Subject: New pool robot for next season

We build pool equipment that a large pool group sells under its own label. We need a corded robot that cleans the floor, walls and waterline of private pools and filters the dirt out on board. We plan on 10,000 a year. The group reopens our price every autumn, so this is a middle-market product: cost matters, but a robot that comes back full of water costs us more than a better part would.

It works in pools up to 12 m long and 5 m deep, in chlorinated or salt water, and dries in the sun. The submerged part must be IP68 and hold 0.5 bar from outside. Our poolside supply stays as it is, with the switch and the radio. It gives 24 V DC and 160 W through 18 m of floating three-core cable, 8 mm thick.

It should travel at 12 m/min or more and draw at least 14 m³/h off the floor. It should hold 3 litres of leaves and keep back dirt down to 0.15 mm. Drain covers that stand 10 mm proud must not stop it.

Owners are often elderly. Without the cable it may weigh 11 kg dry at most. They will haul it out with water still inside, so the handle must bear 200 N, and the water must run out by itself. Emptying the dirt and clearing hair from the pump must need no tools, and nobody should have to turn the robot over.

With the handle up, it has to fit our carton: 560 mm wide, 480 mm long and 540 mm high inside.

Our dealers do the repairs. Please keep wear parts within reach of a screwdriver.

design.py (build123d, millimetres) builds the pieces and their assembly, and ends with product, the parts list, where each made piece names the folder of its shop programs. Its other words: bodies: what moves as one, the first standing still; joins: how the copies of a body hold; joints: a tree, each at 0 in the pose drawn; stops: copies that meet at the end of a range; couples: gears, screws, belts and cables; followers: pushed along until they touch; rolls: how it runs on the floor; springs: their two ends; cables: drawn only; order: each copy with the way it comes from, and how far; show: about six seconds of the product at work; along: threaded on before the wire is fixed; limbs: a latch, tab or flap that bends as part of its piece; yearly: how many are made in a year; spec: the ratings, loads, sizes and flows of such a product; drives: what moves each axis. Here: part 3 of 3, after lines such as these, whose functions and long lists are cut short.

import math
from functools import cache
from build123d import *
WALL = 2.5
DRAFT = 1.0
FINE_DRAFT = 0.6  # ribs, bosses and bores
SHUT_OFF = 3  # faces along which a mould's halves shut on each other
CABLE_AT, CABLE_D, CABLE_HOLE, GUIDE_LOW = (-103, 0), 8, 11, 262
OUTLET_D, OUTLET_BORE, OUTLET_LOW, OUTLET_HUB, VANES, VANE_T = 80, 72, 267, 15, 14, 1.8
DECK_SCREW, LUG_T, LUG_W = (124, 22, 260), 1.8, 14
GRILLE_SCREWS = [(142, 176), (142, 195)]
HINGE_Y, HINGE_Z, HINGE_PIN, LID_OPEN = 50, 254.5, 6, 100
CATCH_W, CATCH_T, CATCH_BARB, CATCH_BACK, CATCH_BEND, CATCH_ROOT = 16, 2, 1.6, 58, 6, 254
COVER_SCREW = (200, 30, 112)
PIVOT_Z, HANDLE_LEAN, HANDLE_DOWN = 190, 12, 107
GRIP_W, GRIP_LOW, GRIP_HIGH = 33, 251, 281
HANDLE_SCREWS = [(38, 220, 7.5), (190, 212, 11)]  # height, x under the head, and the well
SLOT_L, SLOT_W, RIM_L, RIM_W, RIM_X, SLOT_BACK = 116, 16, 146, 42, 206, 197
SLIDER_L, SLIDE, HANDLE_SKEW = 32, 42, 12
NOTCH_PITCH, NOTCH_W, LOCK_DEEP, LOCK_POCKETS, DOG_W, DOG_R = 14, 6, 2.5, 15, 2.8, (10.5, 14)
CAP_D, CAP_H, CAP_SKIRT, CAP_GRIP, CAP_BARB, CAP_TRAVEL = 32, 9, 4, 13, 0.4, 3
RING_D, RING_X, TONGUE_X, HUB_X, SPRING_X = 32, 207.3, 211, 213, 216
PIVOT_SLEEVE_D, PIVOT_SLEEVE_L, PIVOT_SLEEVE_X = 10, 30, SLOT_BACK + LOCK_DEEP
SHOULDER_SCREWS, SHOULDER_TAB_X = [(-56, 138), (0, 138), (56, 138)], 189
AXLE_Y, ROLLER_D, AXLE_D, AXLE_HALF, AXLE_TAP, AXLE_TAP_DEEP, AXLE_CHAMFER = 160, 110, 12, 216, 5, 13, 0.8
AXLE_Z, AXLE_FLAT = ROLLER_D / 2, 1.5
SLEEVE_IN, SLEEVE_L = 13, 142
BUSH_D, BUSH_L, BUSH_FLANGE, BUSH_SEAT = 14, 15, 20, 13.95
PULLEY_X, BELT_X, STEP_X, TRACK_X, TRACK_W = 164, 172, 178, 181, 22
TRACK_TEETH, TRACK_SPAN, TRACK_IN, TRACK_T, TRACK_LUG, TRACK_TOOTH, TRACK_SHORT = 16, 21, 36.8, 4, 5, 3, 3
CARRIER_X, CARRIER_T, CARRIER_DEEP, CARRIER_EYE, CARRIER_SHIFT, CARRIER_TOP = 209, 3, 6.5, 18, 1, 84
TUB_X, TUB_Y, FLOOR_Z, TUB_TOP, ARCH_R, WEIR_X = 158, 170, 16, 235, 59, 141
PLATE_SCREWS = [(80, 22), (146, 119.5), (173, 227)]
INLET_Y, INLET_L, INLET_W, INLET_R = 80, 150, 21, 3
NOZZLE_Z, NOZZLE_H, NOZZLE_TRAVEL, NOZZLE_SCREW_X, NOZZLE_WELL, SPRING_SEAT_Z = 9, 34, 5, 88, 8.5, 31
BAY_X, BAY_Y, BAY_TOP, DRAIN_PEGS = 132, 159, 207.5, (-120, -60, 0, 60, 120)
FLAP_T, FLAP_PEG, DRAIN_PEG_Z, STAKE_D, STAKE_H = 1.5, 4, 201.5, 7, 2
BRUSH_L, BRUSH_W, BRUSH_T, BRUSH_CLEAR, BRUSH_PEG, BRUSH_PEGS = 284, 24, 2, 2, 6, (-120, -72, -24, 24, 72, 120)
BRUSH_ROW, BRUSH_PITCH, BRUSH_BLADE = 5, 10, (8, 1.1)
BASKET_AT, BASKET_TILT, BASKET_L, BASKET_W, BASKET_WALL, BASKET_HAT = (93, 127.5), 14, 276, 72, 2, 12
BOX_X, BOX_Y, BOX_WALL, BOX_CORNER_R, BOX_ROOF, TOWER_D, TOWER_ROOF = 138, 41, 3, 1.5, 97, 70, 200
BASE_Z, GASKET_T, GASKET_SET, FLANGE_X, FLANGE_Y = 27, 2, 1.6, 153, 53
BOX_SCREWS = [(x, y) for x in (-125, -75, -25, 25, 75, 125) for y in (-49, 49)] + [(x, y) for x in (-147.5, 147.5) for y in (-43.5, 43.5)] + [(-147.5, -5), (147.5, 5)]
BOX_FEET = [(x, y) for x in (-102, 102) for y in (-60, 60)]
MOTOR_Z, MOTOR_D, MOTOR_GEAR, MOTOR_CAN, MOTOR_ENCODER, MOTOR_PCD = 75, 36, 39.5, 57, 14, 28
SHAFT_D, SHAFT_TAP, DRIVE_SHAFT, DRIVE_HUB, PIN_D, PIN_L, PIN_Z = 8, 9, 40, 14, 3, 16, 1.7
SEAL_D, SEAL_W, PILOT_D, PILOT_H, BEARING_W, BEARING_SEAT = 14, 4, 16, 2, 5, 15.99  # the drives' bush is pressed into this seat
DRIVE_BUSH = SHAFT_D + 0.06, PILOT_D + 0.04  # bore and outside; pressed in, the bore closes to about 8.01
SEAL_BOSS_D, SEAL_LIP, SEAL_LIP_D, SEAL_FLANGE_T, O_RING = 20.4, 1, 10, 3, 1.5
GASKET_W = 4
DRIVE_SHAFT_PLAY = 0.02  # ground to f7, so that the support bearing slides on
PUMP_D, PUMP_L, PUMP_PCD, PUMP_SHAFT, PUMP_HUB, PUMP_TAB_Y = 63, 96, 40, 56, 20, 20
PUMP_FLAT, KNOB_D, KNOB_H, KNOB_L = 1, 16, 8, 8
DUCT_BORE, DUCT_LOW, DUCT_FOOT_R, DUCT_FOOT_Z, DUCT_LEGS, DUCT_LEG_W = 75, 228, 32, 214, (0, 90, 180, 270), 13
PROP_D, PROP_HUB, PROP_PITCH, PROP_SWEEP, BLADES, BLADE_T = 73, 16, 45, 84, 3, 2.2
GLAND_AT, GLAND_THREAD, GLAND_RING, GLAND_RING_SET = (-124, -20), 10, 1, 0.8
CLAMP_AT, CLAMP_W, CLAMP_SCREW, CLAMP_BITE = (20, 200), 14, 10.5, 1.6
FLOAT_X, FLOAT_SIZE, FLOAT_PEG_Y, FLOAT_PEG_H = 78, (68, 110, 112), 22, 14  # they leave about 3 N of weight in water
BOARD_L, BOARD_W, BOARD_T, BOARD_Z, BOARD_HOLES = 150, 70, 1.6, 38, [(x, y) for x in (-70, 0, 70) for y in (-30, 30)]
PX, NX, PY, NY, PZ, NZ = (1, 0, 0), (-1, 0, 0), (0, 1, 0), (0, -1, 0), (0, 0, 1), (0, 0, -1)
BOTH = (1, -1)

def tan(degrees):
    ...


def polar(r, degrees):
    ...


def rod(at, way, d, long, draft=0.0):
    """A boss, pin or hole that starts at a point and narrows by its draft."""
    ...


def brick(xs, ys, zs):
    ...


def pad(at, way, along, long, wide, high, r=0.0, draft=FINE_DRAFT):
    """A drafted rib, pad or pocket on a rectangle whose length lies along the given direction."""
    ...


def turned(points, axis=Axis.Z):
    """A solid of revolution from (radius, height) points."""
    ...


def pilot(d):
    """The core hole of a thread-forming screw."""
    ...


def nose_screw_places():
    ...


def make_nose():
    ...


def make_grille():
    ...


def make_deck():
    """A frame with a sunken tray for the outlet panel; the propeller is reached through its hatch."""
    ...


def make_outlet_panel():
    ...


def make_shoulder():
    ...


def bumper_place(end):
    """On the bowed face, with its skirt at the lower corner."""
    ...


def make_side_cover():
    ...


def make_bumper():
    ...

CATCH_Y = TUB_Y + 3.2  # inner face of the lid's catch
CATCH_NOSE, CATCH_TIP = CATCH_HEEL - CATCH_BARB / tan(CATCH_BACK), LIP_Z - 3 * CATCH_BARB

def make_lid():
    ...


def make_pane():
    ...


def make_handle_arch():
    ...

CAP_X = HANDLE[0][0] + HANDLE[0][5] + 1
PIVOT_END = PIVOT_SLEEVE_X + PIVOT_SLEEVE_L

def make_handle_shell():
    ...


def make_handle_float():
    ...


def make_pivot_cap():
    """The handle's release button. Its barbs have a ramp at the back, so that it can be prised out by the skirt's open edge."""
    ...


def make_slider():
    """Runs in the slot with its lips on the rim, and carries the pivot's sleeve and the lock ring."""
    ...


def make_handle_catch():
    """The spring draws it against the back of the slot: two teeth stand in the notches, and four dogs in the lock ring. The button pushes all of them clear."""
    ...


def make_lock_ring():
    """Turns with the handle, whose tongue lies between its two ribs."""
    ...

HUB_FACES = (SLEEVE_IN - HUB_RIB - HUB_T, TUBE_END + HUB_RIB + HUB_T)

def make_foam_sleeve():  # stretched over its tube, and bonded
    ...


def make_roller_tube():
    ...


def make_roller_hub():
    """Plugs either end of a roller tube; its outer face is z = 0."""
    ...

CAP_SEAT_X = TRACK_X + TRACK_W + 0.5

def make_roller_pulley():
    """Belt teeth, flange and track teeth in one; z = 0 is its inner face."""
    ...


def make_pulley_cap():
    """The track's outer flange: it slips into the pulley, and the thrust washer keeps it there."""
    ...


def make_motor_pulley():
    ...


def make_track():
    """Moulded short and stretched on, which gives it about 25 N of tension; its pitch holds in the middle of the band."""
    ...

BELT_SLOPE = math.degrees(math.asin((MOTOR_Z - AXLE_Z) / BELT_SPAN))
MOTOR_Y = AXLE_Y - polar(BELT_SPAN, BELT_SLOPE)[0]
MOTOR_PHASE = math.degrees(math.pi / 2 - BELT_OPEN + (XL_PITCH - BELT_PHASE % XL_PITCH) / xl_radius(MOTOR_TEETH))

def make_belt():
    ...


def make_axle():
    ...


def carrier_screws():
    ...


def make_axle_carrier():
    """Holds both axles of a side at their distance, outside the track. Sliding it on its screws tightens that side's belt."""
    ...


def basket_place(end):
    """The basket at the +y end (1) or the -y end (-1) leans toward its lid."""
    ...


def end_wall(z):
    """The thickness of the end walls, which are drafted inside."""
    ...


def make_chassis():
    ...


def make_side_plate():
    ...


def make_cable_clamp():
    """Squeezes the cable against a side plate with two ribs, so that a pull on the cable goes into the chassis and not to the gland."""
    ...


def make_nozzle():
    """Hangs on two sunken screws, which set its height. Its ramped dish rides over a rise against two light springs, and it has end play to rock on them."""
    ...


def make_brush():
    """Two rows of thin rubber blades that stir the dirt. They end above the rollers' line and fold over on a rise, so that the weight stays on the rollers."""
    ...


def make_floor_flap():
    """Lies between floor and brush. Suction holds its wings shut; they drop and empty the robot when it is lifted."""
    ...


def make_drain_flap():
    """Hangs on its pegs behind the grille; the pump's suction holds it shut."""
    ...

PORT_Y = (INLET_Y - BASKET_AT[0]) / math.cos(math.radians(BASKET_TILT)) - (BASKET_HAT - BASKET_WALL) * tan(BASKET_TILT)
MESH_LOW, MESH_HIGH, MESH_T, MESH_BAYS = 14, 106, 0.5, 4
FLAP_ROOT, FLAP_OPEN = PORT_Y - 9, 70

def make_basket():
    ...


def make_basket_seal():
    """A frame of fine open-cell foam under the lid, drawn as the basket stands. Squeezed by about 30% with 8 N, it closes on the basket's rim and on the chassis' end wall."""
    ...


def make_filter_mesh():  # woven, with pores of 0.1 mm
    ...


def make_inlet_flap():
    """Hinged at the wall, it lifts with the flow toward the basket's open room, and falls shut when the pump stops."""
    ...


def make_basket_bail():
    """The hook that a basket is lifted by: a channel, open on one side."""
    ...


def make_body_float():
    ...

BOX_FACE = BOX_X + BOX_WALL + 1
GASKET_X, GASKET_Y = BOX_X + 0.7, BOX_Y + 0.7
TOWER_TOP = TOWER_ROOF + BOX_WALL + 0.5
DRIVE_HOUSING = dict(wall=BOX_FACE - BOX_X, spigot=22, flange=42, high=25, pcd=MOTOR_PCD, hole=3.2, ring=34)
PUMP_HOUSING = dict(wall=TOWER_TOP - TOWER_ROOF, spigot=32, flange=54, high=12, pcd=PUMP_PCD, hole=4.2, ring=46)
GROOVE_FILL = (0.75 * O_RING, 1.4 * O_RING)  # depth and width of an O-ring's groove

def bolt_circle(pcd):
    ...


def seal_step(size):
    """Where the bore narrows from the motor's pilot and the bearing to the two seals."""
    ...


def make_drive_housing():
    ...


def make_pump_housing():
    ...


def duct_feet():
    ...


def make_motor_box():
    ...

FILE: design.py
def make_box_cover():
    top = BASE_Z + BOX_WALL
    with BuildPart() as cover:
        with BuildSketch(Plane.XY.offset(BASE_Z)):
            RectangleRounded(2 * FLANGE_X, 2 * FLANGE_Y, 6)
            with Locations(*[(x, y * 0.9) for x, y in BOX_FEET]):
                RectangleRounded(16, 26, 7)
            with Locations(*BOX_SCREWS):
                Circle(1.9, mode=Mode.SUBTRACT)
            with Locations(*BOX_FEET):
                Circle(2.4, mode=Mode.SUBTRACT)
        extrude(amount=BOX_WALL)
        add(pad((0, 0, top), PZ, PX, 2 * BOX_X + 0.6, 2 * BOX_Y + 0.6, 6, 3, 2) - pad((0, 0, top), PZ, PX, 2 * BOX_X - 3.8, 2 * BOX_Y - 3.8, 6, 1, -FINE_DRAFT))  # spigot
        add([pad((x, 0, top), PZ, PY, 2 * BOX_Y - 2, 2.2, 6) for x in range(-130, 131, 20)])  # against 5 m of water; they pass between the pins of the board's plugs
        add([rod((x, y, BOARD_Z), NZ, 6.4, BOARD_Z - top, -FINE_DRAFT) for x, y in BOARD_HOLES])
        add([rod((x, y, BOARD_Z), NZ, pilot(2.9), BOARD_Z - top + 0.6) for x, y in BOARD_HOLES], mode=Mode.SUBTRACT)
        add([rod((x, y, top), PZ, 6, GASKET_SET) - rod((x, y, top), PZ, 3.8, GASKET_SET) for x, y in BOX_SCREWS])  # stops that set the gasket's squeeze
    return cover.part


def make_box_gasket():
    """A narrow frame between the cover's spigot and its screws."""
    with BuildPart() as gasket:
        with BuildSketch():
            RectangleRounded(2 * (GASKET_X + GASKET_W), 2 * (GASKET_Y + GASKET_W), 3 + GASKET_W)
            RectangleRounded(2 * GASKET_X, 2 * GASKET_Y, 3, mode=Mode.SUBTRACT)
        extrude(amount=GASKET_T)
    return gasket.part


def make_board():
    with BuildPart() as board:
        with BuildSketch():
            Rectangle(BOARD_L, BOARD_W)
            with Locations(*BOARD_HOLES):
                Circle(1.6, mode=Mode.SUBTRACT)
        extrude(amount=BOARD_T)
    return board.part


def duct_leg(angle):
    """The drafted slab that a leg and its foot are cut from."""
    return pad((*polar(DUCT_FOOT_R + 4, angle), DUCT_LOW + 6), NZ, (*polar(1, angle), 0), 26, DUCT_LEG_W, DUCT_LOW + 7 - DUCT_FOOT_Z, draft=SHUT_OFF)


def make_duct():
    r, high = DUCT_BORE / 2, OUTLET_LOW - 0.5
    with BuildPart() as duct:
        add(turned([(r + 0.4, high), (r + 2.5, high), (r + 3, DUCT_LOW), (r + 0.8, DUCT_LOW), (r, DUCT_LOW + 4)]))
        skirt = turned([(DUCT_FOOT_R - 5, DUCT_FOOT_Z), (r + 2.7, DUCT_FOOT_Z), (r + 3, DUCT_LOW), (r, DUCT_LOW + 4), (r - 0.2, DUCT_FOOT_Z + WALL), (DUCT_FOOT_R - 5, DUCT_FOOT_Z + WALL)])
        add([skirt & duct_leg(a) for a in DUCT_LEGS])
        add([rod((x, y, DUCT_FOOT_Z), PZ, 3.8, WALL) for x, y in duct_feet()], mode=Mode.SUBTRACT)
    return duct.part


def blade_sweep(r0, r1, z0, z1, turn=0, lean=0):
    """What a radial rectangle sweeps along one blade's helix: left-handed, so that it lifts the water when it turns anticlockwise. With a lean, its ends spread downward."""
    sections = []
    for a in (PROP_SWEEP * (k / 6 - 0.5) for k in range(7)):
        rise = PUMP_HUB / 2 - PROP_PITCH * a / 360
        spread = Vector(polar(tan(lean) * 2 * a / PROP_SWEEP, a + turn + 90))
        sections.append(Wire.make_polygon([Vector(*polar(r, a + turn), z + rise) + spread * (z1 - z) for r, z in ((r0, z0), (r1, z0), (r1, z1), (r0, z1))]))
    return Solid.make_loft(sections)


def make_propeller():
    turns = [k * 360 / BLADES for k in range(BLADES)]
    with BuildPart() as propeller:
        add(rod((0, 0, 0), PZ, PROP_HUB, PUMP_HUB + 0.2, FINE_DRAFT))
        add([rod((0, 0, 0), PZ, PROP_HUB + 0.3, PUMP_HUB, -FINE_DRAFT) & blade_sweep(PROP_HUB / 2 - 1, PROP_HUB, -30, 0, a, SHUT_OFF) for a in turns])  # under a blade the hub is drafted the other way
        add([blade_sweep(PROP_HUB / 2 - 1, PROP_D / 2, -BLADE_T / 2 - 0.2, BLADE_T / 2 + 0.2, a) for a in turns])
        add([rod((0, 0, PUMP_HUB / 2), way, SHAFT_D + 0.06, PUMP_HUB / 2 + 1, -FINE_DRAFT) & pad((0, 0, PUMP_HUB / 2), way, PX, 2 * SHAFT_D, SHAFT_D - 2 * PUMP_FLAT + 0.06, PUMP_HUB / 2 + 1, draft=-FINE_DRAFT) for way in (PZ, NZ)], mode=Mode.SUBTRACT)  # fits the shaft's two flats, and stands on their ends
    return propeller.part


def make_propeller_knob():
    """A fluted screw that fingers undo; the water's drag tightens it."""
    r = KNOB_D / 2
    with BuildPart() as knob:
        add(turned([(0, -KNOB_L), (1.6, -KNOB_L), (2, 0.5 - KNOB_L), (2, 0), (r, 0), (r, KNOB_H - 0.8), (r - 0.8, KNOB_H), (0, KNOB_H)]))
        add([rod((*polar(r + 1, a), -1), PZ, 5, KNOB_H + 2) for a in range(0, 360, 60)], mode=Mode.SUBTRACT)
    return knob.part


# ---------------------------------------------------------------- bought parts


def ring(bore, d, high):
    with BuildPart() as part:
        Cylinder(d / 2, high, align=(Align.CENTER, Align.CENTER, Align.MIN))
        Hole(bore / 2)
    return part.part


def screw(d, long, head, high, point, drive):
    """A screw with a rounded head: its shank points to -z."""
    with BuildPart() as part:
        add(turned([(0, -long), (d / 10 if point else d * 0.4, -long), (d / 2, (0.8 if point else 0.12) * d - long), (d / 2, 0), (head / 2, 0), (head / 2, 0.45 * high), (0.44 * head, 0.75 * high), (0.31 * head, high), (0, high)]))
        with BuildSketch(Plane.XY.offset(high)):
            if drive:
                RegularPolygon(drive / 2, 6, major_radius=False)
            else:
                Rectangle(0.5 * head, 0.12 * head)
                Rectangle(0.12 * head, 0.5 * head)
        extrude(amount=-0.6 * high, mode=Mode.SUBTRACT)
    return part.part


def make_tapping_screw(d, long):
    return screw(d, long, round(1.9 * d, 1), 0.83 * d, True, 0)


def make_pan_screw(d, long):
    return screw(d, long, *{3: (5.6, 2.4), 4: (8, 3.1), 5: (9.5, 3.7)}[d], False, 0)


def make_pivot_bolt():
    return screw(6, 45, 10.5, 3.3, False, 4)


def hexagon(af, z, high):
    with BuildPart() as part:
        with BuildSketch(Plane.XY.offset(z)):
            RegularPolygon(af / 2, 6, major_radius=False, rotation=30)
        extrude(amount=high)
    return part.part


def make_pivot_nut():
    with BuildPart() as nut:
        add([hexagon(10, 0, 5.2), rod((0, 0, 0), PZ, 9.4, 7)])
        Hole(3)
    return nut.part


def make_bush():
    r = BUSH_D / 2
    return Part() + turned([(AXLE_D / 2 + 0.04, 1), (BUSH_FLANGE / 2, 1), (BUSH_FLANGE / 2, 0), (r, 0), (r, 1.8 - BUSH_L), (r - 0.5, 1 - BUSH_L), (AXLE_D / 2 + 0.04, 1 - BUSH_L)])


def make_shaft_seal():
    """The spring and the open side face +z, toward the water."""
    r, o, w = (SHAFT_D - DRIVE_SHAFT_PLAY) / 2, SEAL_D / 2, SEAL_W
    return Part() + turned([(o - 0.3, 0), (o, 0.5), (o, w), (o - 0.8, w), (o - 0.9, 1.2), (r + 1.2, 1.2), (r + 1.6, w - 1), (r + 1.2, w - 0.3), (r + 0.8, w - 0.3), (r, w - 1.2), (r + 0.6, 1.2), (r + 0.6, 0)])


def motor_shaft(long, inside, key, play=0.0):
    """Round, with a chamfer that leads the seals' lips on, a tapped end, and the cuts that key its hub."""
    with BuildPart() as shaft:
        add(rod((0, 0, -inside), PZ, SHAFT_D - play, long + inside))
        chamfer(shaft.edges().sort_by(Axis.Z)[-1], 0.8)
        add([rod((0, 0, long), NZ, 4, SHAFT_TAP), *key], mode=Mode.SUBTRACT)
    return shaft.part


def make_drive_pin():
    with BuildPart() as pin:
        add(rod((0, 0, 0), PZ, PIN_D, PIN_L))
        chamfer(pin.edges().filter_by(GeomType.CIRCLE), 0.3)
    return pin.part


def make_o_ring(size):
    with BuildPart() as o_ring:
        Torus((size["ring"] + O_RING) / 2, O_RING / 2)
    return o_ring.part


def make_drive_shaft():
    hole = rod((-SHAFT_D, 0, DRIVE_SHAFT - DRIVE_HUB + PIN_Z), PX, PIN_D + 0.05, 2 * SHAFT_D)  # the pin slides in it, and the pulley keeps it there
    return motor_shaft(DRIVE_SHAFT, 12, [hole], DRIVE_SHAFT_PLAY)


def make_pump_shaft():
    flats = [brick((-SHAFT_D, SHAFT_D), (s * (SHAFT_D / 2 - PUMP_FLAT), s * SHAFT_D), (PUMP_SHAFT - PUMP_HUB, PUMP_SHAFT + 1)) for s in BOTH]
    return motor_shaft(PUMP_SHAFT, PUMP_L - 6, flats)


def make_gearmotor():  # a stock 36 mm unit, ordered with a 16 mm centring boss and a long stainless shaft
    r, back = MOTOR_D / 2, MOTOR_GEAR + MOTOR_CAN
    with BuildPart() as motor:
        add(turned([(SHAFT_D / 2 + 0.05, PILOT_H), (PILOT_D / 2 - 0.02, PILOT_H), (PILOT_D / 2 - 0.02, 0), (r - 0.4, 0), (r, -0.4), (r, 1 - MOTOR_GEAR), (r - 1, -MOTOR_GEAR), (r - 0.1, -MOTOR_GEAR - 1), (r - 0.1, 1 - back), (r - 2, -back),
                    (r - 2, -back - MOTOR_ENCODER), (0, -back - MOTOR_ENCODER), (0, -12.2), (SHAFT_D / 2 + 0.05, -12.2)]))
        add(brick((-7.5, 7.5), (-9.5, -4.5), (-back - MOTOR_ENCODER - 4.5, -back)))  # six-way socket
        add([rod((x, y, 0), NZ, 3, 7) for x, y in bolt_circle(MOTOR_PCD)], mode=Mode.SUBTRACT)
    return motor.part


def make_pump_motor():
    r = PUMP_D / 2
    with BuildPart() as motor:
        add(turned([(SHAFT_D / 2 + 0.05, PILOT_H), (PILOT_D / 2 - 0.02, PILOT_H), (PILOT_D / 2 - 0.02, 0), (r - 0.5, 0), (r, -0.5), (r, -10), (r - 0.6, -11), (r - 0.6, 3 - PUMP_L), (r - 3, -PUMP_L), (12, -PUMP_L), (11, -PUMP_L - 5),
                    (0, -PUMP_L - 5), (0, 5.8 - PUMP_L), (SHAFT_D / 2 + 0.05, 5.8 - PUMP_L)]))
        add([brick((-3.15, 3.15), (s * PUMP_TAB_Y - 0.4, s * PUMP_TAB_Y + 0.4), (-PUMP_L - 8, -PUMP_L)) for s in BOTH])  # 6.3 mm tabs
        add([rod((x, y, 0), NZ, 4, 8) for x, y in bolt_circle(PUMP_PCD)], mode=Mode.SUBTRACT)
    return motor.part


def make_gland():
    with BuildPart() as gland:
        add([rod((0, 0, 0), NZ, 16, GLAND_THREAD), rod((0, 0, 0), PZ, 21, 1), hexagon(19, 1, 4.5), hexagon(19, 6.5, 8), turned([(0, 5), (8, 5), (8, 14), (9.1, 14), (9.1, 17), (8.2, 21), (6.2, 23), (0, 23)])])
        Hole(4.1)
    return gland.part


def make_gland_nut():
    with BuildPart() as nut:
        add(hexagon(22, 0, 5))
        Hole(8)
    return nut.part


# ---------------------------------------------------------------- places

HALF_TURN = Rot(0, 0, 180)
HANDLE_PLACE = Pos(0, 0, PIVOT_Z) * Rot(-HANDLE_LEAN, 0, 0)
PIVOT_SPRING = dict(wire=1.2, outer=15, active_coils=3, free_length=21, fitted_length=PIVOT_END - SPRING_X)  # 17 N, and 24 N with the button down
NOZZLE_TOP = NOZZLE_Z + NOZZLE_WELL + 2
NOZZLE_SPRING = dict(wire=0.45, outer=6.5, active_coils=7, free_length=15, fitted_length=SPRING_SEAT_Z - NOZZLE_TOP)  # 0.8 N, and 2 N right up
PROP_Z = TOWER_ROOF + PUMP_SHAFT - PUMP_HUB
BOARD_TOP = BOARD_Z + BOARD_T
VH_PITCH, XH_PITCH = 3.96, 2.5  # keyed wire-to-board plugs
PLUGS = {"supply": (-58, -16, 3, -VH_PITCH), "pump": (0, 0, 2, -VH_PITCH), "right": (-22, -20, 6, -XH_PITCH), "left": (22, 20, 6, XH_PITCH)}  # middle, pins, and their step along y


def plug_pins(name):
    x, y, pins, step = PLUGS[name]
    return [(x, y + (k - (pins - 1) / 2) * step) for k in range(pins)]


def make_pivot_spring():
    return ring(PIVOT_SPRING["outer"] - 2 * PIVOT_SPRING["wire"], PIVOT_SPRING["outer"], PIVOT_SPRING["fitted_length"])


def make_nozzle_spring():
    return ring(NOZZLE_SPRING["outer"] - 2 * NOZZLE_SPRING["wire"], NOZZLE_SPRING["outer"], NOZZLE_SPRING["fitted_length"])


def place(at, way=PZ, along=None):
    """Puts a piece's origin at a point and its z along a way."""
    return Plane(at, x_dir=along or (PY if abs(way[0]) > 0.5 else PX), z_dir=way).location


def twice(piece, *places):
    """Copies at the places, and again half a turn round the robot."""
    return [turn * spot * piece for turn in (Location(), HALF_TURN) for spot in places]


def on_axles(x, way=PX):
    return [place((x, end * AXLE_Y, AXLE_Z), way, NY) for end in (-1, 1)]


def on_pivot(x, way=PX):
    return place((x, 0, PIVOT_Z), way)


def copies(name, *numbers):
    return [f"{name}-{k}" for k in (numbers if len(numbers) > 1 else range(1, numbers[0] + 1))]


def one(k, *names):
    return [f"{name}-{k}" for name in names]


if __name__ == "__main__":
    belt_place = place((BELT_X, -MOTOR_Y, MOTOR_Z), PX, (0, *polar(-1, BELT_SLOPE)))
    shaft_place = belt_place * Rot(0, 0, MOTOR_PHASE) * Pos(0, 0, BOX_X - BELT_X)
    housing_place, pump_place = place((BOX_X, -MOTOR_Y, MOTOR_Z), PX), Pos(0, 0, TOWER_ROOF)
    bearing_place = housing_place * Pos(0, 0, seal_step(DRIVE_HOUSING) - BEARING_W)
    pin_place = place((-PIN_L / 2, 0, PIN_Z), PX)
    float_top = BOX_ROOF + BOX_WALL + FLOAT_PEG_H
    motor_face = [(-MOTOR_Y + u, MOTOR_Z + v) for u, v in bolt_circle(MOTOR_PCD)]
    mesh_z = (MESH_LOW + MESH_HIGH) / 2
    mesh_places = [Rot(0, 0, a) * Pos(0, BASKET_W / 2 + MESH_T + mesh_z * tan(DRAFT), mesh_z) * Rot(90 - DRAFT, 0, 0) for a in (0, 180)]
    legs = [HANDLE_PLACE, HANDLE_PLACE * HALF_TURN]
    basket = basket_place(-1)
    shell, handle_float, cap, lock_ring, seal = make_handle_shell(), make_handle_float(), make_pivot_cap(), make_lock_ring(), make_shaft_seal()
    long_screw, short_screw, end_screw, wide_washer, pin = make_tapping_screw(4.2, 16), make_tapping_screw(3.5, 13), make_pan_screw(4, 8), ring(4.3, 12, 1), make_drive_pin()
    stub_screw, foot_screw, board_screw, pump_screw, seal_washer = make_tapping_screw(3.5, 9.5), make_tapping_screw(4.2, 13), make_tapping_screw(2.9, 9.5), make_pan_screw(4, 12), ring(4.5, 7, 1)
    assembly = Compound(children=[
        Location() * make_chassis(),  # Chassis-1
        *twice(make_side_plate(), Location()),  # Side plate
        *twice(long_screw, *[place((TUB_X + WALL, s * y, z), PX) for y, z in PLATE_SCREWS for s in BOTH]),  # Plate screw
        Pos(0, 0, FLOOR_Z - FLAP_T) * make_floor_flap(),  # Floor flap-1
        Pos(0, 0, FLOOR_Z - FLAP_T) * make_brush(),  # Brush-1
        *twice(make_nozzle(), HALF_TURN * Pos(0, INLET_Y, NOZZLE_Z)),  # Nozzle
        *twice(make_nozzle_spring(), *[Pos(s * NOZZLE_SCREW_X, -INLET_Y, NOZZLE_TOP) for s in BOTH]),  # Nozzle spring
        *twice(make_tapping_screw(3.5, 25), *[place((s * NOZZLE_SCREW_X, -INLET_Y, NOZZLE_Z + NOZZLE_WELL), NZ) for s in BOTH]),  # Nozzle screw
        *twice(make_drain_flap(), place((0, -BAY_Y, DRAIN_PEG_Z), NY)),  # Drain flap
        *twice(make_grille(), Location()),  # Grille
        *twice(stub_screw, *[place((s * x, end_wall(z - 3) - TUB_Y, z), PY) for x, z in GRILLE_SCREWS for s in BOTH]),  # Grille screw
        Location() * make_motor_box(),  # Motor box-1
        Location() * make_box_cover(),  # Box cover-1
        Pos(0, 0, BASE_Z + BOX_WALL - (GASKET_T - GASKET_SET) / 2) * make_box_gasket(),  # Box gasket-1
        *[place((x, y, BASE_Z), NZ) * short_screw for x, y in BOX_SCREWS],  # Box screw
        *[Pos(x, y, BASE_Z + BOX_WALL) * foot_screw for x, y in BOX_FEET],  # Foot screw
        Pos(0, 0, BOARD_Z) * make_board(),  # Control board-1
        *[Pos(x, y, BOARD_TOP) * board_screw for x, y in BOARD_HOLES],  # Board screw
        *twice(make_gearmotor(), housing_place),  # Gearmotor
        *twice(make_drive_shaft(), shaft_place),  # Drive shaft
        *twice(make_drive_housing(), housing_place),  # Drive housing
        *twice(make_o_ring(DRIVE_HOUSING), housing_place * Pos(0, 0, DRIVE_HOUSING["wall"] - GROOVE_FILL[0] / 2)),  # Drive O-ring
        *twice(ring(3.6, 7.5, 1), *[place((BOX_FACE + SEAL_FLANGE_T, y, z), PX) for y, z in motor_face]),  # Gearmotor sealing washer
        *twice(make_pan_screw(3, 12), *[place((BOX_FACE + SEAL_FLANGE_T + 1, y, z), PX) for y, z in motor_face]),  # Gearmotor screw
        *twice(ring(*DRIVE_BUSH, BEARING_W), bearing_place),  # Drive bush
        *twice(seal, *[housing_place * Pos(0, 0, DRIVE_HOUSING["high"] - SEAL_LIP - k * SEAL_W) for k in (1, 2)]),  # Shaft seal
        *[pump_place * Pos(0, 0, PUMP_HOUSING["high"] - SEAL_LIP - k * SEAL_W) * seal for k in (1, 2)],  # Shaft seal
        pump_place * make_pump_motor(),  # Pump motor-1
        pump_place * make_pump_shaft(),  # Pump shaft-1
        pump_place * make_pump_housing(),  # Pump housing-1

        Pos(0, 0, TOWER_TOP - GROOVE_FILL[0] / 2) * make_o_ring(PUMP_HOUSING),  # Pump O-ring-1
        *[Pos(x, y, TOWER_TOP + SEAL_FLANGE_T) * seal_washer for x, y in bolt_circle(PUMP_PCD)],  # Pump sealing washer
        *[Pos(x, y, TOWER_TOP + SEAL_FLANGE_T + 1) * pump_screw for x, y in bolt_circle(PUMP_PCD)],  # Pump screw
        Location() * make_duct(),  # Duct-1
        *[Pos(x, y, DUCT_FOOT_Z + WALL) * stub_screw for x, y in duct_feet()],  # Duct screw
        Pos(0, 0, PROP_Z) * make_propeller(),  # Propeller-1
        *twice(make_motor_pulley(), shaft_place * Pos(0, 0, DRIVE_SHAFT - DRIVE_HUB)),  # Motor pulley
        *twice(pin, shaft_place * Pos(0, 0, DRIVE_SHAFT - DRIVE_HUB) * pin_place),  # Drive pin
        *twice(wide_washer, shaft_place * Pos(0, 0, DRIVE_SHAFT + 0.2)),  # Shaft washer
        *twice(end_screw, shaft_place * Pos(0, 0, DRIVE_SHAFT + 1.2)),  # Shaft screw
        Pos(0, 0, PROP_Z + PUMP_HUB + 0.2) * make_propeller_knob(),  # Propeller knob-1
        Pos(*GLAND_AT, BOX_ROOF + BOX_WALL + GLAND_RING_SET) * make_gland(),  # Cable gland-1
        Pos(*GLAND_AT, BOX_ROOF + BOX_WALL + (GLAND_RING_SET - GLAND_RING) / 2) * ring(16, 20.5, GLAND_RING),  # Gland seal-1
        place((*GLAND_AT, BOX_ROOF), NZ) * make_gland_nut(),  # Gland nut-1
        HALF_TURN * place((TUB_X, *CLAMP_AT), NX) * make_cable_clamp(),  # Cable clamp-1
        *[HALF_TURN * place((TUB_X + WALL, CLAMP_AT[0] + s * CLAMP_SCREW, CLAMP_AT[1]), PX) * foot_screw for s in BOTH],  # Clamp screw
        *twice(make_body_float(), Pos(FLOAT_X, 0, BOX_ROOF + BOX_WALL)),  # Body float
        *twice(wide_washer, *[Pos(FLOAT_X, s * FLOAT_PEG_Y, float_top) for s in BOTH]),  # Float washer
        *twice(foot_screw, *[Pos(FLOAT_X, s * FLOAT_PEG_Y, float_top + 1) for s in BOTH]),  # Float screw
        *twice(make_axle(), place((0, -AXLE_Y, AXLE_Z), PX)),  # Axle
        *twice(ring(13, 24, 2.5), *on_axles(HUB_FACES[0] - 3.7), *on_axles(CARRIER_X - 2.7)),  # Thrust washer
        *twice(make_roller_tube(), *on_axles(SLEEVE_IN)),  # Roller tube
        *twice(make_foam_sleeve(), *on_axles(SLEEVE_IN)),  # Foam sleeve
        *twice(hub := make_roller_hub(), *on_axles(HUB_FACES[0])),  # Roller hub
        *twice(hub, *on_axles(HUB_FACES[1], NX)),  # Roller hub
        *twice(bush := make_bush(), *on_axles(HUB_FACES[0], NX)),  # Bush
        *twice(bush, *on_axles(HUB_FACES[1])),  # Bush
        *twice(make_roller_pulley(), *on_axles(PULLEY_X)),  # Roller pulley
        *twice(make_pulley_cap(), *on_axles(CAP_SEAT_X)),  # Pulley cap
        *twice(make_belt(), belt_place),  # Belt
        *twice(make_track(), place((TRACK_X, TRACK_SHORT / 2 - AXLE_Y, AXLE_Z), PX)),  # Track
        *twice(make_axle_carrier(), Location()),  # Axle carrier
        *twice(wide_washer, *[place((CARRIER_X + CARRIER_T, y, z), PX) for y, z in carrier_screws()]),  # Carrier washer
        *twice(long_screw, *[place((CARRIER_X + CARRIER_T + 1, y, z), PX) for y, z in carrier_screws()]),  # Carrier screw
        *twice(make_basket(), basket),  # Filter basket
        *twice(make_filter_mesh(), *[basket * spot for spot in mesh_places]),  # Filter mesh
        *twice(make_inlet_flap(), basket * Pos(0, 0, BASKET_HAT)),  # Inlet flap
        *twice(make_basket_bail(), basket * Pos(0, 0, BASKET_WALL)),  # Basket bail
        *twice(make_nose(), Location()),  # Nose
        *twice(make_tapping_screw(2.2, 9.5), *[Pos(at) for at in nose_screw_places()]),  # Nose screw
        Location() * make_deck(),  # Deck-1
        Location() * make_outlet_panel(),  # Outlet panel-1
        *twice(make_shoulder(), Location()),  # Shoulder
        *twice(short_screw, *[place((DECK_SCREW[0], s * DECK_SCREW[1], DECK_SCREW[2] - LUG_T - 0.2), NZ) for s in BOTH]),  # Deck screw
        *twice(long_screw, *[place((SHOULDER_TAB_X + 3, y, z), PX) for y, z in SHOULDER_SCREWS]),  # Shoulder screw
        *twice(make_lid(), Location()),  # Lid
        *twice(make_pane(), Location()),  # Lid pane
        *twice(make_basket_seal(), basket),  # Basket seal
        *twice(make_side_cover(), Location()),  # Side cover
        *twice(short_screw, *[place((COVER_SCREW[0] + WALL, s * COVER_SCREW[1], COVER_SCREW[2]), PX) for s in BOTH]),  # Cover screw
        *twice(make_pan_screw(AXLE_TAP, 12), *on_axles(AXLE_HALF + 3)),  # Axle screw
        *twice(make_bumper(), bumper_place(-1), bumper_place(1)),  # Bumper
        *twice(make_slider(), on_pivot(RIM_X)),  # Slider
        *twice(make_pivot_nut(), on_pivot(SLOT_BACK - 0.5, NX)),  # Pivot nut
        *twice(make_handle_catch(), on_pivot(SLOT_BACK)),  # Handle catch
        *[leg * place((RING_X, 0, 0), PX) * lock_ring for leg in legs],  # Lock ring
        *twice(ring(6.4, PIVOT_SLEEVE_D, PIVOT_SLEEVE_L), on_pivot(PIVOT_SLEEVE_X)),  # Pivot sleeve
        *twice(make_pivot_spring(), on_pivot(SPRING_X)),  # Pivot spring
        *twice(ring(6.4, 18, 1.6), on_pivot(PIVOT_END)),  # Pivot washer
        *twice(make_pivot_bolt(), on_pivot(PIVOT_END + 1.6)),  # Pivot bolt
        HANDLE_PLACE * make_handle_arch(),  # Handle arch-1
        *[leg * shell for leg in legs],  # Handle shell
        *[leg * handle_float for leg in legs],  # Handle float
        *[leg * place((x, 0, h), NX) * short_screw for leg in legs for h, x, _ in HANDLE_SCREWS],  # Handle screw
        *[leg * place((CAP_X, 0, 0), PX) * cap for leg in legs],  # Pivot cap
    ])

WHITE, BLUE, GREY, LIGHT, DARK = "#ececec plastic", "#0b4fa8 plastic", "#747474 rubber", "#b9b9b9 plastic", "#2a2c30 plastic"
MADE = {
    "Chassis": ("ASA", "#8d9094 plastic"), "Side plate": ("PP-GF30", "#55585c plastic"), "Brush": ("rubber EPDM", GREY), "Nozzle": ("PP", LIGHT), "Drain flap": ("rubber EPDM", "#c4c4c4 rubber"), "Floor flap": ("rubber EPDM", "#c4c4c4 rubber"),
    "Grille": ("ASA", WHITE), "Nose": ("ASA", WHITE), "Deck": ("ASA", WHITE), "Outlet panel": ("ASA", WHITE), "Shoulder": ("ASA", WHITE), "Side cover": ("ASA", WHITE), "Bumper": ("TPU", GREY),
    "Lid": ("PC", BLUE), "Lid pane": ("PC", "#14246e clear"), "Motor box": ("PP-GF30", DARK), "Box cover": ("PP-GF30", DARK), "Box gasket": ("rubber NBR", "black rubber"),
    "Control board": ("FR4", "green"), "Duct": ("ASA", WHITE), "Propeller": ("PA6-GF30", "#e4dcc4 plastic"), "Motor pulley": ("acetal (POM)", WHITE), "Body float": ("foam", "white foam"),
    "Axle": ("stainless steel 316", "stainless steel"), "Roller tube": ("PVC", LIGHT), "Foam sleeve": ("foam", "#7b7b7b foam"), "Roller hub": ("PVC", LIGHT),
    "Roller pulley": ("acetal (POM)", LIGHT), "Pulley cap": ("acetal (POM)", LIGHT), "Track": ("TPU", GREY), "Axle carrier": ("PP-GF30", LIGHT),
    "Filter basket": ("PP", LIGHT), "Filter mesh": ("fabric", "#3c3e44 fabric"), "Inlet flap": ("rubber EPDM", "black rubber"), "Basket bail": ("PP", LIGHT), "Basket seal": ("foam", "#14306e foam"),
    "Propeller knob": ("stainless steel 316", "stainless steel"), "Drive housing": ("stainless steel 316", "stainless steel"), "Pump housing": ("stainless steel 316", "stainless steel"), "Cable clamp": ("PP-GF30", DARK),
    "Slider": ("acetal (POM)", DARK), "Handle catch": ("acetal (POM)", DARK), "Lock ring": ("PA6-GF30", LIGHT),
    "Pivot spring": ("stainless steel 316", "stainless steel"), "Nozzle spring": ("stainless steel 304", "stainless steel"),
    "Handle arch": ("ASA", BLUE), "Handle shell": ("ASA", WHITE), "Handle float": ("foam", "white foam"), "Pivot cap": ("acetal (POM)", BLUE),
}
STAINLESS = {
    "Plate screw": "TAPPING 4.2x16", "Shoulder screw": "TAPPING 4.2x16", "Carrier screw": "TAPPING 4.2x16", "Foot screw": "TAPPING 4.2x13", "Clamp screw": "TAPPING 4.2x13", "Float screw": "TAPPING 4.2x13", "Nozzle screw": "TAPPING 3.5x25",
    "Box screw": "TAPPING 3.5x13", "Deck screw": "TAPPING 3.5x13", "Cover screw": "TAPPING 3.5x13", "Handle screw": "TAPPING 3.5x13",
    "Grille screw": "TAPPING 3.5x9.5", "Duct screw": "TAPPING 3.5x9.5", "Board screw": "TAPPING 2.9x9.5", "Nose screw": "TAPPING 2.2x9.5",
    "Gearmotor screw": "ISO7045 M3x12 with locking patch", "Pump screw": "ISO7045 M4x12 with locking patch", "Shaft screw": "ISO7045 M4x8 with locking patch", "Axle screw": "ISO7045 M5x12 with locking patch",
    **dict.fromkeys(("Shaft washer", "Carrier washer", "Float washer"), "large washer ISO7093 M4, 12 x 1"), "Drive pin": "ISO2338 3x16",
    "Pivot bolt": "ISO7380 M6x45", "Pivot nut": "ISO7040 M6", "Pivot washer": "large washer ISO7093 M6, 18 x 1.6", "Pivot sleeve": "round spacer M6 x 30, bore 6.4, outside 10",
    "Gearmotor sealing washer": "bonded sealing washer M3, 3.6 x 7.5 x 1, nitrile", "Pump sealing washer": "bonded sealing washer M4, 4.5 x 7 x 1, nitrile",
}
GEARMOTOR = "planetary gear motor 36 mm, 24 V, 1 A, 110 rpm, 1.5 N m, Hall encoder, boss 16, ground stainless shaft 8 f7 x 40"
PUMP_MOTOR = "brushed DC motor 63 mm, 24 V, 4.5 A, 2800 rpm, 0.28 N m, ball bearings, thermal protector, ground stainless shaft 8 x 56 with two flats 6 apart"
GLAND = "dome cable gland M16 x 1.5 for 8 mm cable, long thread, with sealing ring, nylon, IP68"


def tapped(d, pitch, points, top, deep):
    return [{"male": False, "d": d, "pitch": pitch, "from": [x, y, top], "to": [x, y, top - deep]} for x, y in points]


pieces = {name: {"folder": name.lower().replace(" ", "_"), "material": material, "finish": finish} for name, (material, finish) in MADE.items()}
pieces |= {name: {"bought": sold, "material": "stainless steel 316", "finish": "stainless steel"} for name, sold in STAINLESS.items()}
pieces |= {
    "Gearmotor": {"bought": GEARMOTOR, "material": "steel and zinc", "finish": "steel", "grams": 430, "threads": tapped(3, 0.5, bolt_circle(MOTOR_PCD), 0, 7)},
    "Drive shaft": {"bought": GEARMOTOR, "material": "stainless steel 316", "finish": "stainless steel", "grams": 19, "threads": tapped(4, 0.7, [(0, 0)], DRIVE_SHAFT, SHAFT_TAP)},
    "Pump motor": {"bought": PUMP_MOTOR, "material": "zinc steel", "finish": "grey zinc steel", "grams": 1140, "threads": tapped(4, 0.7, bolt_circle(PUMP_PCD), 0, 8)},
    "Pump shaft": {"bought": PUMP_MOTOR, "material": "stainless steel 316", "finish": "stainless steel", "grams": 55, "threads": tapped(4, 0.7, [(0, 0)], PUMP_SHAFT, SHAFT_TAP)},
    "Shaft seal": {"bought": "rotary shaft seal 8 x 14 x 4, pressure type for 5 bar, nbr, stainless spring, greased", "material": "rubber NBR", "finish": "black rubber", "grams": 1},
    "Drive O-ring": {"bought": "ORING 34x1.5", "material": "rubber EPDM"},
    "Pump O-ring": {"bought": "ORING 46x1.5", "material": "rubber EPDM"},
    "Bush": {"bought": "flanged plain bush 12 x 14 x 15, flange 20, acetal plastic", "material": "acetal (POM)", "finish": "dark grey plastic", "grams": 1.1},
    "Drive bush": {"bought": "plain bush 8 x 16 x 5, acetal plastic", "material": "acetal (POM)", "finish": "dark grey plastic", "grams": 1.1},
    "Thrust washer": {"bought": "NYLON M12"},
    "Belt": {"bought": "timing belt XL, 9.5 wide, endless, 411.5 long, 81 teeth, polyurethane with aramid cords", "material": "TPU", "finish": "black rubber", "grams": 8, "flexible": True},
    "Cable gland": {"bought": GLAND, "material": "pa6", "finish": "light grey", "grams": 6.4, "threads": [{"male": True, "d": 16, "pitch": 1.5, "from": [0, 0, 0], "to": [0, 0, -GLAND_THREAD]}]},
    "Gland seal": {"bought": GLAND, "material": "rubber NBR", "finish": "black rubber", "grams": 0.2},
    "Gland nut": {"bought": "locknut M16 x 1.5, nylon", "material": "pa6", "finish": "light grey", "grams": 1.3, "threads": tapped(16, 1.5, [(0, 0)], 5, 5)},
}
pieces["Filter basket"]["set"] = True
pieces["Propeller knob"]["threads"] = [{"male": True, "d": 4, "pitch": 0.7, "from": [0, 0, 0], "to": [0, 0, -KNOB_L]}]
pieces["Axle"]["threads"] = [{"male": False, "d": AXLE_TAP, "pitch": 0.8, "from": [0, 0, s * AXLE_HALF], "to": [0, 0, s * (AXLE_HALF - AXLE_TAP_DEEP)]} for s in BOTH]

SIDES = [(1, "right", 1), (2, "left", -1)]
ENDS = [(1, "front", -1), (2, "rear", 1)]
ROLLERS = [(1, "right front roller", 1, -1), (2, "right rear roller", 1, 1), (3, "left rear roller", -1, 1), (4, "left front roller", -1, -1)]
HANDLE_SWING = [s * HANDLE_DOWN - HANDLE_LEAN for s in (-1, 1)]  # until the legs lie on the side covers


def put(names, way=PZ, travel=40, **more):
    return {"put": [names] if isinstance(names, str) else names, "from": list(way), "travel": travel, **more}


def out(side):
    return (side, 0, 0)


def lifted(end):
    return (0, *polar(1, 90 - end * BASKET_TILT))


def share(name, k, count):
    """The k-th lot of count copies."""
    return [f"{name}-{n}" for n in range((k - 1) * count + 1, k * count + 1)]


box_steps = [{"put": ["Motor box-1"]}, put(["Pump motor-1", "Pump shaft-1"], NZ, 230), put("Pump O-ring-1", PZ, 60),
             {"group": "pump seals", "steps": [{"put": ["Pump housing-1"]}, put("Shaft seal-5", NZ), put("Shaft seal-6", NZ)]}, put("@pump seals", PZ, 60), put(copies("Pump sealing washer", 4)), put(copies("Pump screw", 4))]
for k, name, side in SIDES:
    steps = [{"put": [f"Drive housing-{k}"]}, *[put(names, out(-side)) for names in (*share("Shaft seal", k, 2), f"Drive bush-{k}")]]
    box_steps += [{"put": one(k, "Gearmotor", "Drive shaft"), "path": [[-side * (DRIVE_SHAFT + 2), 0, 0], [0, 0, -80]]}, put(f"Drive O-ring-{k}", out(side), 45), {"group": name + " seals", "steps": steps},
                  put(f"@{name} seals", out(side), 45), put(share("Gearmotor sealing washer", k, 4), out(side)), put(share("Gearmotor screw", k, 4), out(side))]
box_steps += [put(["Cable gland-1", "Gland seal-1"]), put("Gland nut-1", NZ, 80),
              {"group": "cover", "steps": [{"put": ["Box cover-1"]}, put("Control board-1"), put(copies("Board screw", len(BOARD_HOLES))), put("Box gasket-1")]}, put("@cover", NZ), put(copies("Box screw", len(BOX_SCREWS)), NZ),
              put("Duct-1", PZ, 50), put(copies("Duct screw", 4), PZ, 70), put("Propeller-1"), put("Propeller knob-1")]

order = [{"put": ["Chassis-1"]}, put("Floor flap-1", NZ), put("Brush-1", NZ), put(copies("Nozzle spring", 4), NZ), put(copies("Nozzle", 2), NZ), put(copies("Nozzle screw", 4), NZ)]
for k, _, end in ENDS:
    order += [put(f"Drain flap-{k}", (0, end, 0)), put(f"Grille-{k}", (0, end, 0)), put(share("Grille screw", k, 4), (0, -end, 0), 20)]
order += [{"group": "motor box", "steps": box_steps}, put("@motor box", PZ, 260), put(copies("Foot screw", 4), PZ, 240)]
for k, name, side in SIDES:
    y, z = polar(-1, BELT_SLOPE + MOTOR_PHASE)
    order += [put(f"Side plate-{k}", out(side)), put(share("Plate screw", k, 6), out(side)), put(f"Drive pin-{k}", (0, side * y, z), 18), *[put(name, out(side)) for name in one(k, "Motor pulley", "Shaft washer", "Shaft screw")]]
order += [put("Cable clamp-1", PX, 20), put(copies("Clamp screw", 2), NX),
          put(copies("Body float", 2), PZ, 180), put(copies("Float washer", 4), PZ, 160), put(copies("Float screw", 4), PZ, 170), put(copies("Axle", 2), PX, 440)]
for k, name, side, _ in ROLLERS:
    steps = [{"put": [f"Roller tube-{k}"]}, put(f"Foam sleeve-{k}", out(side), 150), put(f"Roller hub-{k}", out(-side)), put(f"Roller hub-{k + 4}", out(side)), put(f"Bush-{k}", out(-side)), put(f"Bush-{k + 4}", out(side))]
    order += [put(f"Thrust washer-{k + 2 * (k > 2)}", out(side), 230), {"group": name, "steps": steps}, put("@" + name, out(side), 230)]
# Each belt is set by its own carrier while all is still open, and again in service with only a side cover off
for k, _, side in SIDES:
    order += [put(f"Belt-{k}", out(side), 60), put(share("Roller pulley", k, 2), out(side), 70), put(f"Track-{k}", out(side), 50), put(share("Pulley cap", k, 2), out(side)), put(share("Thrust washer", 2 * k, 2), out(side)),
              put(f"Axle carrier-{k}", out(side)), put(share("Carrier washer", k, 4), out(side)), put(share("Carrier screw", k, 4), out(side))]
for k, name, end in ENDS:
    steps = [{"put": [f"Filter basket-{k}"]}, put(f"Inlet flap-{k}", lifted(end), 150), *[put(mesh, (0, s * end, 0)) for mesh, s in zip(share("Filter mesh", k, 2), BOTH)], put(f"Basket bail-{k}", lifted(end), 150)]
    order += [put(f"Nose-{k}", (0, end, 0), 140), put(share("Nose screw", k, 4)), {"group": name + " basket", "steps": steps}, put(f"@{name} basket", lifted(end), 170)]
top_steps = [{"put": ["Deck-1"]}]
for k, _, side in SIDES:
    top_steps += [put(f"Shoulder-{k}", out(side), 60), put(share("Deck screw", k, 2), NZ, 20), put(f"Slider-{k}", out(side), 20), put(f"Lock ring-{k}", out(side), 20)]
    if k == 1:
        for n, name, _ in ENDS:
            top_steps += [{"group": name + " lid", "steps": [{"put": [f"Lid-{n}"]}, put(f"Lid pane-{n}"), put(f"Basket seal-{n}", NZ)]}, {"put": [f"@{name} lid"], "path": [[-14, 0, 0], [0, 0, 0.1]]}]
handle_steps = [{"put": ["Handle arch-1"]}]
for k, _, side in SIDES:
    handle_steps += [put(f"Handle float-{k}", out(side), 140), put(f"Handle shell-{k}", out(side), 140), put(share("Handle screw", k, 2), out(-side))]
top_steps += [{"group": "handle", "steps": handle_steps}, put("@handle", (0, *polar(1, 90 - HANDLE_LEAN)), 130)]
for k, _, side in SIDES:  # the handle is bolted on while catches and nuts can be held from behind
    top_steps += [put(name, out(-side), 30) for name in one(k, "Handle catch", "Pivot nut")] + [put(name, out(side), 60) for name in one(k, "Pivot sleeve", "Pivot spring", "Pivot washer", "Pivot bolt", "Pivot cap")]
order += [{"group": "top", "steps": top_steps}, put("@top", PZ, 160)]
for k, _, side in SIDES:
    order += [put(share("Shoulder screw", k, 3), out(side)), put(f"Side cover-{k}", out(side), 80), put(share("Cover screw", k, 2), out(side)), put(share("Axle screw", k, 2), out(side)), put(share("Bumper", k, 2), out(side))]
order.append(put("Outlet panel-1"))

bodies = {"frame": ["Chassis-1"], "propeller": ["Pump shaft-1", "Propeller-1", "Propeller knob-1"], "handle carriage": copies("Slider", 2),
          "handle": ["Handle arch-1", *copies("Handle screw", 4), *[name for k in (1, 2) for name in one(k, "Handle shell", "Handle float", "Lock ring")]]}
FLAPS = [f"{name} flap" for _, name, _ in ENDS]
RELEASED = {f"{name} button": CAP_TRAVEL for _, name, _ in SIDES}
joints = [{"name": "pump", "type": "hinge", "on": "frame", "moves": "propeller", "at": [0, 0, TOWER_ROOF], "axis": PZ},
          {"name": "handle slide", "type": "slide", "on": "frame", "moves": "handle carriage", "at": [0, 0, PIVOT_Z], "axis": PY, "range": [-SLIDE, SLIDE], "after": RELEASED, "holds_by": ["Handle catch-1", "Shoulder-1"]},
          {"name": "handle swing", "type": "hinge", "on": "handle carriage", "moves": "handle", "at": [0, 0, PIVOT_Z], "axis": NX, "range": HANDLE_SWING, "after": RELEASED, "holds_by": ["Handle catch-1", "Lock ring-1"]}]
stops = [{"joint": "handle slide", "at": s * SLIDE, "between": ["Handle catch-1", "Shoulder-1"]} for s in BOTH] + [{"joint": "handle swing", "at": a, "between": ["Handle arch-1", "Side cover-1"]} for a in HANDLE_SWING]
joins = [[f"Shaft seal-{k}", "Pump housing-1", "press"] for k in (5, 6)] + [[f"Bumper-{k}", f"Side cover-{(k + 1) // 2}", "snap"] for k in range(1, 5)]
joins += [["Brush-1", "Chassis-1", "snap"], ["Outlet panel-1", "Deck-1", "snap"]]
couples, springs, limbs, followers = [], [], [], []
drives = [{"joint": "pump", "by": ["Pump motor-1", "Pump shaft-1"], "rated": 0.28, "peak": 0.5, "speed": 2800 * 6}]
for k, name, side, end in ROLLERS:
    bodies[name] = one(k, "Roller tube", "Foam sleeve", "Roller hub", "Bush", "Roller pulley", "Pulley cap") + one(k + 4, "Roller hub", "Bush")
    joints.append({"name": name, "type": "hinge", "on": "frame", "moves": name, "at": [side * SLEEVE_IN, end * AXLE_Y, AXLE_Z], "axis": PX})
    joins += [[f"Foam sleeve-{k}", f"Roller tube-{k}", "glue"]]
    joins += [join for n in (k, k + 4) for join in ([f"Roller hub-{n}", f"Roller tube-{k}", "glue"], [f"Bush-{n}", f"Roller hub-{n}", "press"])]
for k, name, side in SIDES:
    driven, led = ROLLERS[2 * k - 2], ROLLERS[2 * k - 1]
    drive, lock, button = (f"{name} {part}" for part in ("drive", "lock", "button"))
    bodies |= {drive: one(k, "Drive shaft", "Drive pin", "Motor pulley", "Shaft washer", "Shaft screw"),
               lock: one(k, "Handle catch", "Pivot nut", "Pivot sleeve", "Pivot spring", "Pivot washer", "Pivot bolt"), button: [f"Pivot cap-{k}"]}
    joints += [{"name": drive, "type": "hinge", "on": "frame", "moves": drive, "at": [side * BOX_X, -side * MOTOR_Y, MOTOR_Z], "axis": PX},
               {"name": lock, "type": "slide", "on": "handle carriage", "moves": lock, "at": [side * RIM_X, 0, PIVOT_Z], "axis": out(-side), "range": [0, CAP_TRAVEL]},
               {"name": button, "type": "slide", "on": "handle", "moves": button, "at": [side * CAP_X, 0, PIVOT_Z], "axis": out(-side), "range": [0, CAP_TRAVEL]}]
    stops += [{"joint": lock, "at": 0, "between": one(k, "Handle catch", "Shoulder")}, {"joint": lock, "at": CAP_TRAVEL, "between": one(k, "Handle catch", "Side plate")},
              *[{"joint": button, "at": at, "between": one(k, "Pivot cap", "Handle shell")} for at in (0, CAP_TRAVEL)]]
    followers.append({"joint": lock, "between": one(k, "Pivot bolt", "Pivot cap"), "toward": -1})
    drives.append({"joint": drive, "by": one(k, "Gearmotor", "Drive shaft"), "rated": 1.5, "peak": 1.7, "speed": 110 * 6})
    couples += [{"follows": driven[1], "drive": drive, "between": [f"Roller pulley-{driven[0]}", f"Motor pulley-{k}"], "belt": f"Belt-{k}"},
                {"follows": led[1], "drive": driven[1], "between": [f"Roller pulley-{led[0]}", f"Roller pulley-{driven[0]}"], "belt": f"Track-{k}"}]
    joins += [[part, f"Drive housing-{k}", "press"] for part in (*share("Shaft seal", k, 2), f"Drive bush-{k}")]
    joins.append([*one(k, "Pivot cap", "Handle shell"), "snap"])
    springs.append({"copy": f"Pivot spring-{k}", "from": [lock, [side * PIVOT_END, 0, PIVOT_Z]], "to": ["handle", [side * SPRING_X, 0, PIVOT_Z]]})
for name, s in (("front blades", -1), ("rear blades", 1)):
    limbs.append({"name": name, "of": "Brush-1", "box": [[-BRUSH_L / 2, s * BRUSH_ROW - 1, -FLOOR_Z], [BRUSH_L / 2, s * BRUSH_ROW + 1, -BRUSH_T - 0.6]], "at": [0, s * BRUSH_ROW, FLOOR_Z - FLAP_T - BRUSH_T - 0.6], "axis": PX, "range": [-60, 60]})
for k, name, end in ENDS:
    lid, catch, basket, nozzle = (f"{name} {part}" for part in ("lid", "catch", "basket", "nozzle"))
    bodies |= {lid: one(k, "Lid", "Lid pane", "Basket seal"), basket: one(k, "Filter basket", "Inlet flap", "Basket bail") + share("Filter mesh", k, 2), nozzle: [f"Nozzle-{k}"]}
    joints += [{"name": lid, "type": "hinge", "on": "frame", "moves": lid, "at": [0, end * HINGE_Y, HINGE_Z], "axis": out(end), "range": [0, LID_OPEN], "holds_by": "hand"},
               {"name": basket, "type": "slide", "on": "frame", "moves": basket, "at": [0, end * BASKET_AT[0], BASKET_AT[1]], "axis": lifted(end), "range": [0, 170], "after": {lid: LID_OPEN}, "comes_out": True, "holds_by": "hand"},
               {"name": nozzle, "type": "slide", "on": "frame", "moves": nozzle, "at": [0, end * INLET_Y, FLOOR_Z], "axis": PZ, "range": [0, NOZZLE_TRAVEL]}]
    stops += [{"joint": lid, "at": 0, "between": one(k, "Lid", "Nose")}, {"joint": lid, "at": LID_OPEN, "between": [f"Lid-{k}", "Shoulder-1"]}, {"joint": basket, "at": 0, "between": [f"Filter basket-{k}", "Chassis-1"]},
              {"joint": nozzle, "at": 0, "between": [f"Nozzle-{k}", f"Nozzle screw-{2 * k}"]}, {"joint": nozzle, "at": NOZZLE_TRAVEL, "between": [f"Nozzle-{k}", "Chassis-1"]}]
    springs += [{"copy": copy, "from": ["frame", [-end * s * NOZZLE_SCREW_X, end * INLET_Y, SPRING_SEAT_Z]], "to": [nozzle, [-end * s * NOZZLE_SCREW_X, end * INLET_Y, NOZZLE_TOP]]} for copy, s in zip(share("Nozzle spring", k, 2), BOTH)]
    limbs.append({"name": catch, "of": f"Lid-{k}", "box": [[-CATCH_W, -CATCH_Y - 4, CATCH_TIP - 1], [CATCH_W, 2 - CATCH_Y, 250]], "at": [0, end * (CATCH_Y + 1.5), 250], "axis": out(end), "range": [0, CATCH_BEND]})
    limbs.append({"name": f"{name} flap", "of": f"Inlet flap-{k}", "box": [[-INLET_L, FLAP_ROOT, -1], [INLET_L, PORT_Y + INLET_W, FLAP_T + 1]],
                  "at": list((basket_place(end) * Pos(0, FLAP_ROOT, BASKET_HAT + FLAP_T)).position), "axis": out(end), "range": [0, FLAP_OPEN]})
    followers.append({"joint": catch, "between": [f"Lid-{k}", "Chassis-1"], "toward": -1})  # a pull on the lid's tabs cams it over the lip
    joins += [[f"Lid pane-{k}", f"Lid-{k}", "weld"], [f"Basket seal-{k}", f"Lid pane-{k}", "glue"], [f"Basket bail-{k}", f"Filter basket-{k}", "weld"], [f"Filter basket-{k}", f"Inlet flap-{k}", "stake"], [f"Drain flap-{k}", "Chassis-1", "press"]]
    joins += [[mesh, f"Filter basket-{k}", "weld"] for mesh in share("Filter mesh", k, 2)]


def lead(d, colour, *points):
    return {"d": d, "finish": colour + " rubber", "through": [["frame", list(at), list(way)] for at, way in points]}


def to_pin(x, y):
    return [((x, y, BOARD_TOP + 16), NZ), ((x, y, BOARD_TOP), NZ)]


# Rails: 24 V, 6.5 A from the poolside supply, by the floating three-core cable (1.5 mm2) to plug J1 and fuse F1 (10 A);
#   3.3 V, 0.1 A from converter U1 for the controller U2, the gyroscope U3 and both encoders. The third core carries the commands.
# Pump motor: 4.5 A (held to 6 A at its soft start, before the gearmotors run), switched by Q1 with diode D3; shunt R9 and amplifier U6 tell when it runs dry; plug J2, two leads of 1 mm2.
# Right and left gearmotor: 1 A (limited to 1.1 A), bridges U4 and U5; plugs J3 and J4, each with two motor leads and four of the encoder.
#   Weighed down by about 14 N, the rollers slip at a belt pull of about 27 N; when the encoder slows at a jam, the controller reverses before the pull passes the belt's 50 N.
# The standby button is on the poolside supply and cuts the 24 V; there is no brake.
# The leads in the box have loops, so that its cover can be drawn off by 80 mm with all plugged in.
# The cable runs unbroken through outlet panel, deck, clamp and gland, and the top slides along it for service; its 18 m to the poolside are left off above the deck
clamp_x, clamp_y, jacket_end = CABLE_D / 2 - TUB_X, -CLAMP_AT[0], BOX_ROOF - 9
cables = [lead(CABLE_D, "blue", ((*CABLE_AT, GUIDE_LOW + 13), NZ), ((*CABLE_AT, GUIDE_LOW + 2), NZ), ((clamp_x, clamp_y, CLAMP_AT[1] + CLAMP_W / 2), NZ), ((clamp_x, clamp_y, CLAMP_AT[1] - CLAMP_W / 2), NZ),
               ((*GLAND_AT, BOX_ROOF + 28), NZ), ((*GLAND_AT, jacket_end), NZ))]
for (x, y), shift, colour in zip(plug_pins("supply"), (2.5, 0, -2.5), ("brown", "blue", "white")):
    u, v = GLAND_AT[0], GLAND_AT[1] + shift
    cables.append(lead(2.4, colour, ((u, v, jacket_end), NZ), ((u, v, 60), NZ), ((u + 13, v, 47), PX), ((u + 26, y, 68), PZ), ((x - 20, y, 88), PX), ((x, y, 68), NZ), *to_pin(x, y)))
for (x, y), s, colour in zip(plug_pins("pump"), BOTH, ("red", "black")):
    lane = 5 + 1.5 * s
    cables.append(lead(2.2, colour, ((0, s * PUMP_TAB_Y, TOWER_ROOF - PUMP_L - 8), NZ), ((5, s * (PUMP_TAB_Y - 7), 87), (0.8, -s, 0)), ((22, lane, 87), PX), ((48, lane, 87), PX), ((58, lane, 77), NZ), ((48, lane, 67), NX), ((x + 11, y, 67), NX), *to_pin(x, y)))
for _, name, side in SIDES:
    for k, ((x, y), colour) in enumerate(zip(plug_pins(name), ("red", "black", "green", "blue", "yellow", "white"))):
        socket, z = BOX_X - MOTOR_GEAR - MOTOR_CAN - MOTOR_ENCODER - 4.5, MOTOR_Z - 7
        cables.append(lead(1.4, colour, ((side * socket, side * (2 * (2.5 - k) - MOTOR_Y), z), out(-side)), ((-side * 4, y, z + 2), (-side, 0, 0.3)), ((x - side * 18, y, z + 16), out(-side)), ((x - side * 27, y, z + 7), NZ),
                           ((x - side * 18, y, z - 2), out(side)), ((x - side * 9, y, z - 2), out(side)), *to_pin(x, y)))

product = {
    "name": "Tracked pool-cleaning robot",
    "yearly": 10000,
    "pieces": pieces, "bodies": bodies, "joins": joins, "joints": joints, "stops": stops, "couples": couples, "springs": springs, "limbs": limbs, "followers": followers, "drives": drives, "cables": cables, "order": order,
    "rolls": {"along": NY, "wheels": [[name, f"Foam sleeve-{k}"] for k, name, _, _ in ROLLERS], "driven_by": "right front roller"},
    "show": [{"move": {"right drive": 900, "left drive": 900, "pump": 1800, **dict.fromkeys(FLAPS, FLAP_OPEN)}, "seconds": 1.6, "steady": True},
             {"move": {"right drive": 0, "left drive": 0, "pump": 3240}, "seconds": 1.3, "steady": True},
             {"move": {**RELEASED, **dict.fromkeys(FLAPS, 0)}, "seconds": 0.2},
             {"move": {"handle slide": 2 * NOTCH_PITCH, "handle swing": 2 * 360 / LOCK_POCKETS}, "seconds": 0.6},
             {"move": dict.fromkeys(RELEASED, 0), "seconds": 0.2},
             {"move": {"front lid": LID_OPEN}, "seconds": 0.7},
             {"move": {"front basket": 130}, "seconds": 0.6},
             {"move": {"front basket": 0}, "seconds": 0.5},
             {"move": {"front lid": 0, **RELEASED}, "seconds": 0.5},
             {"move": {"handle slide": 0, "handle swing": 0}, "seconds": 0.5},
             {"move": dict.fromkeys(RELEASED, 0), "seconds": 0.2}],
    "spec": {"grams": 9000, "size": [503, 430, 481], "volts": 24, "watts": 160, "ip": 68,
             "flows": [{"of": "water", "bar": 0.05, "in": [0, end * INLET_Y, NOZZLE_Z + 4], "out": [*polar(OUTLET_BORE / 3, 180 / VANES), OUTLET_LOW + 6], "open": {f"{name} flap": FLAP_OPEN}} for _, name, end in ENDS],
             "loads": [{"on": "Handle arch-1", "newtons": 200, "way": (0, *polar(1, 90 - HANDLE_LEAN)), "at": list((HANDLE_PLACE * Pos(0, 0, GRIP_LOW)).position)},
                       {"joint": "right drive", "newton_metres": 1.7}, {"joint": "front lid", "newtons": 30}, {"in": "Motor box-1", "bar": 0.5}]},
}
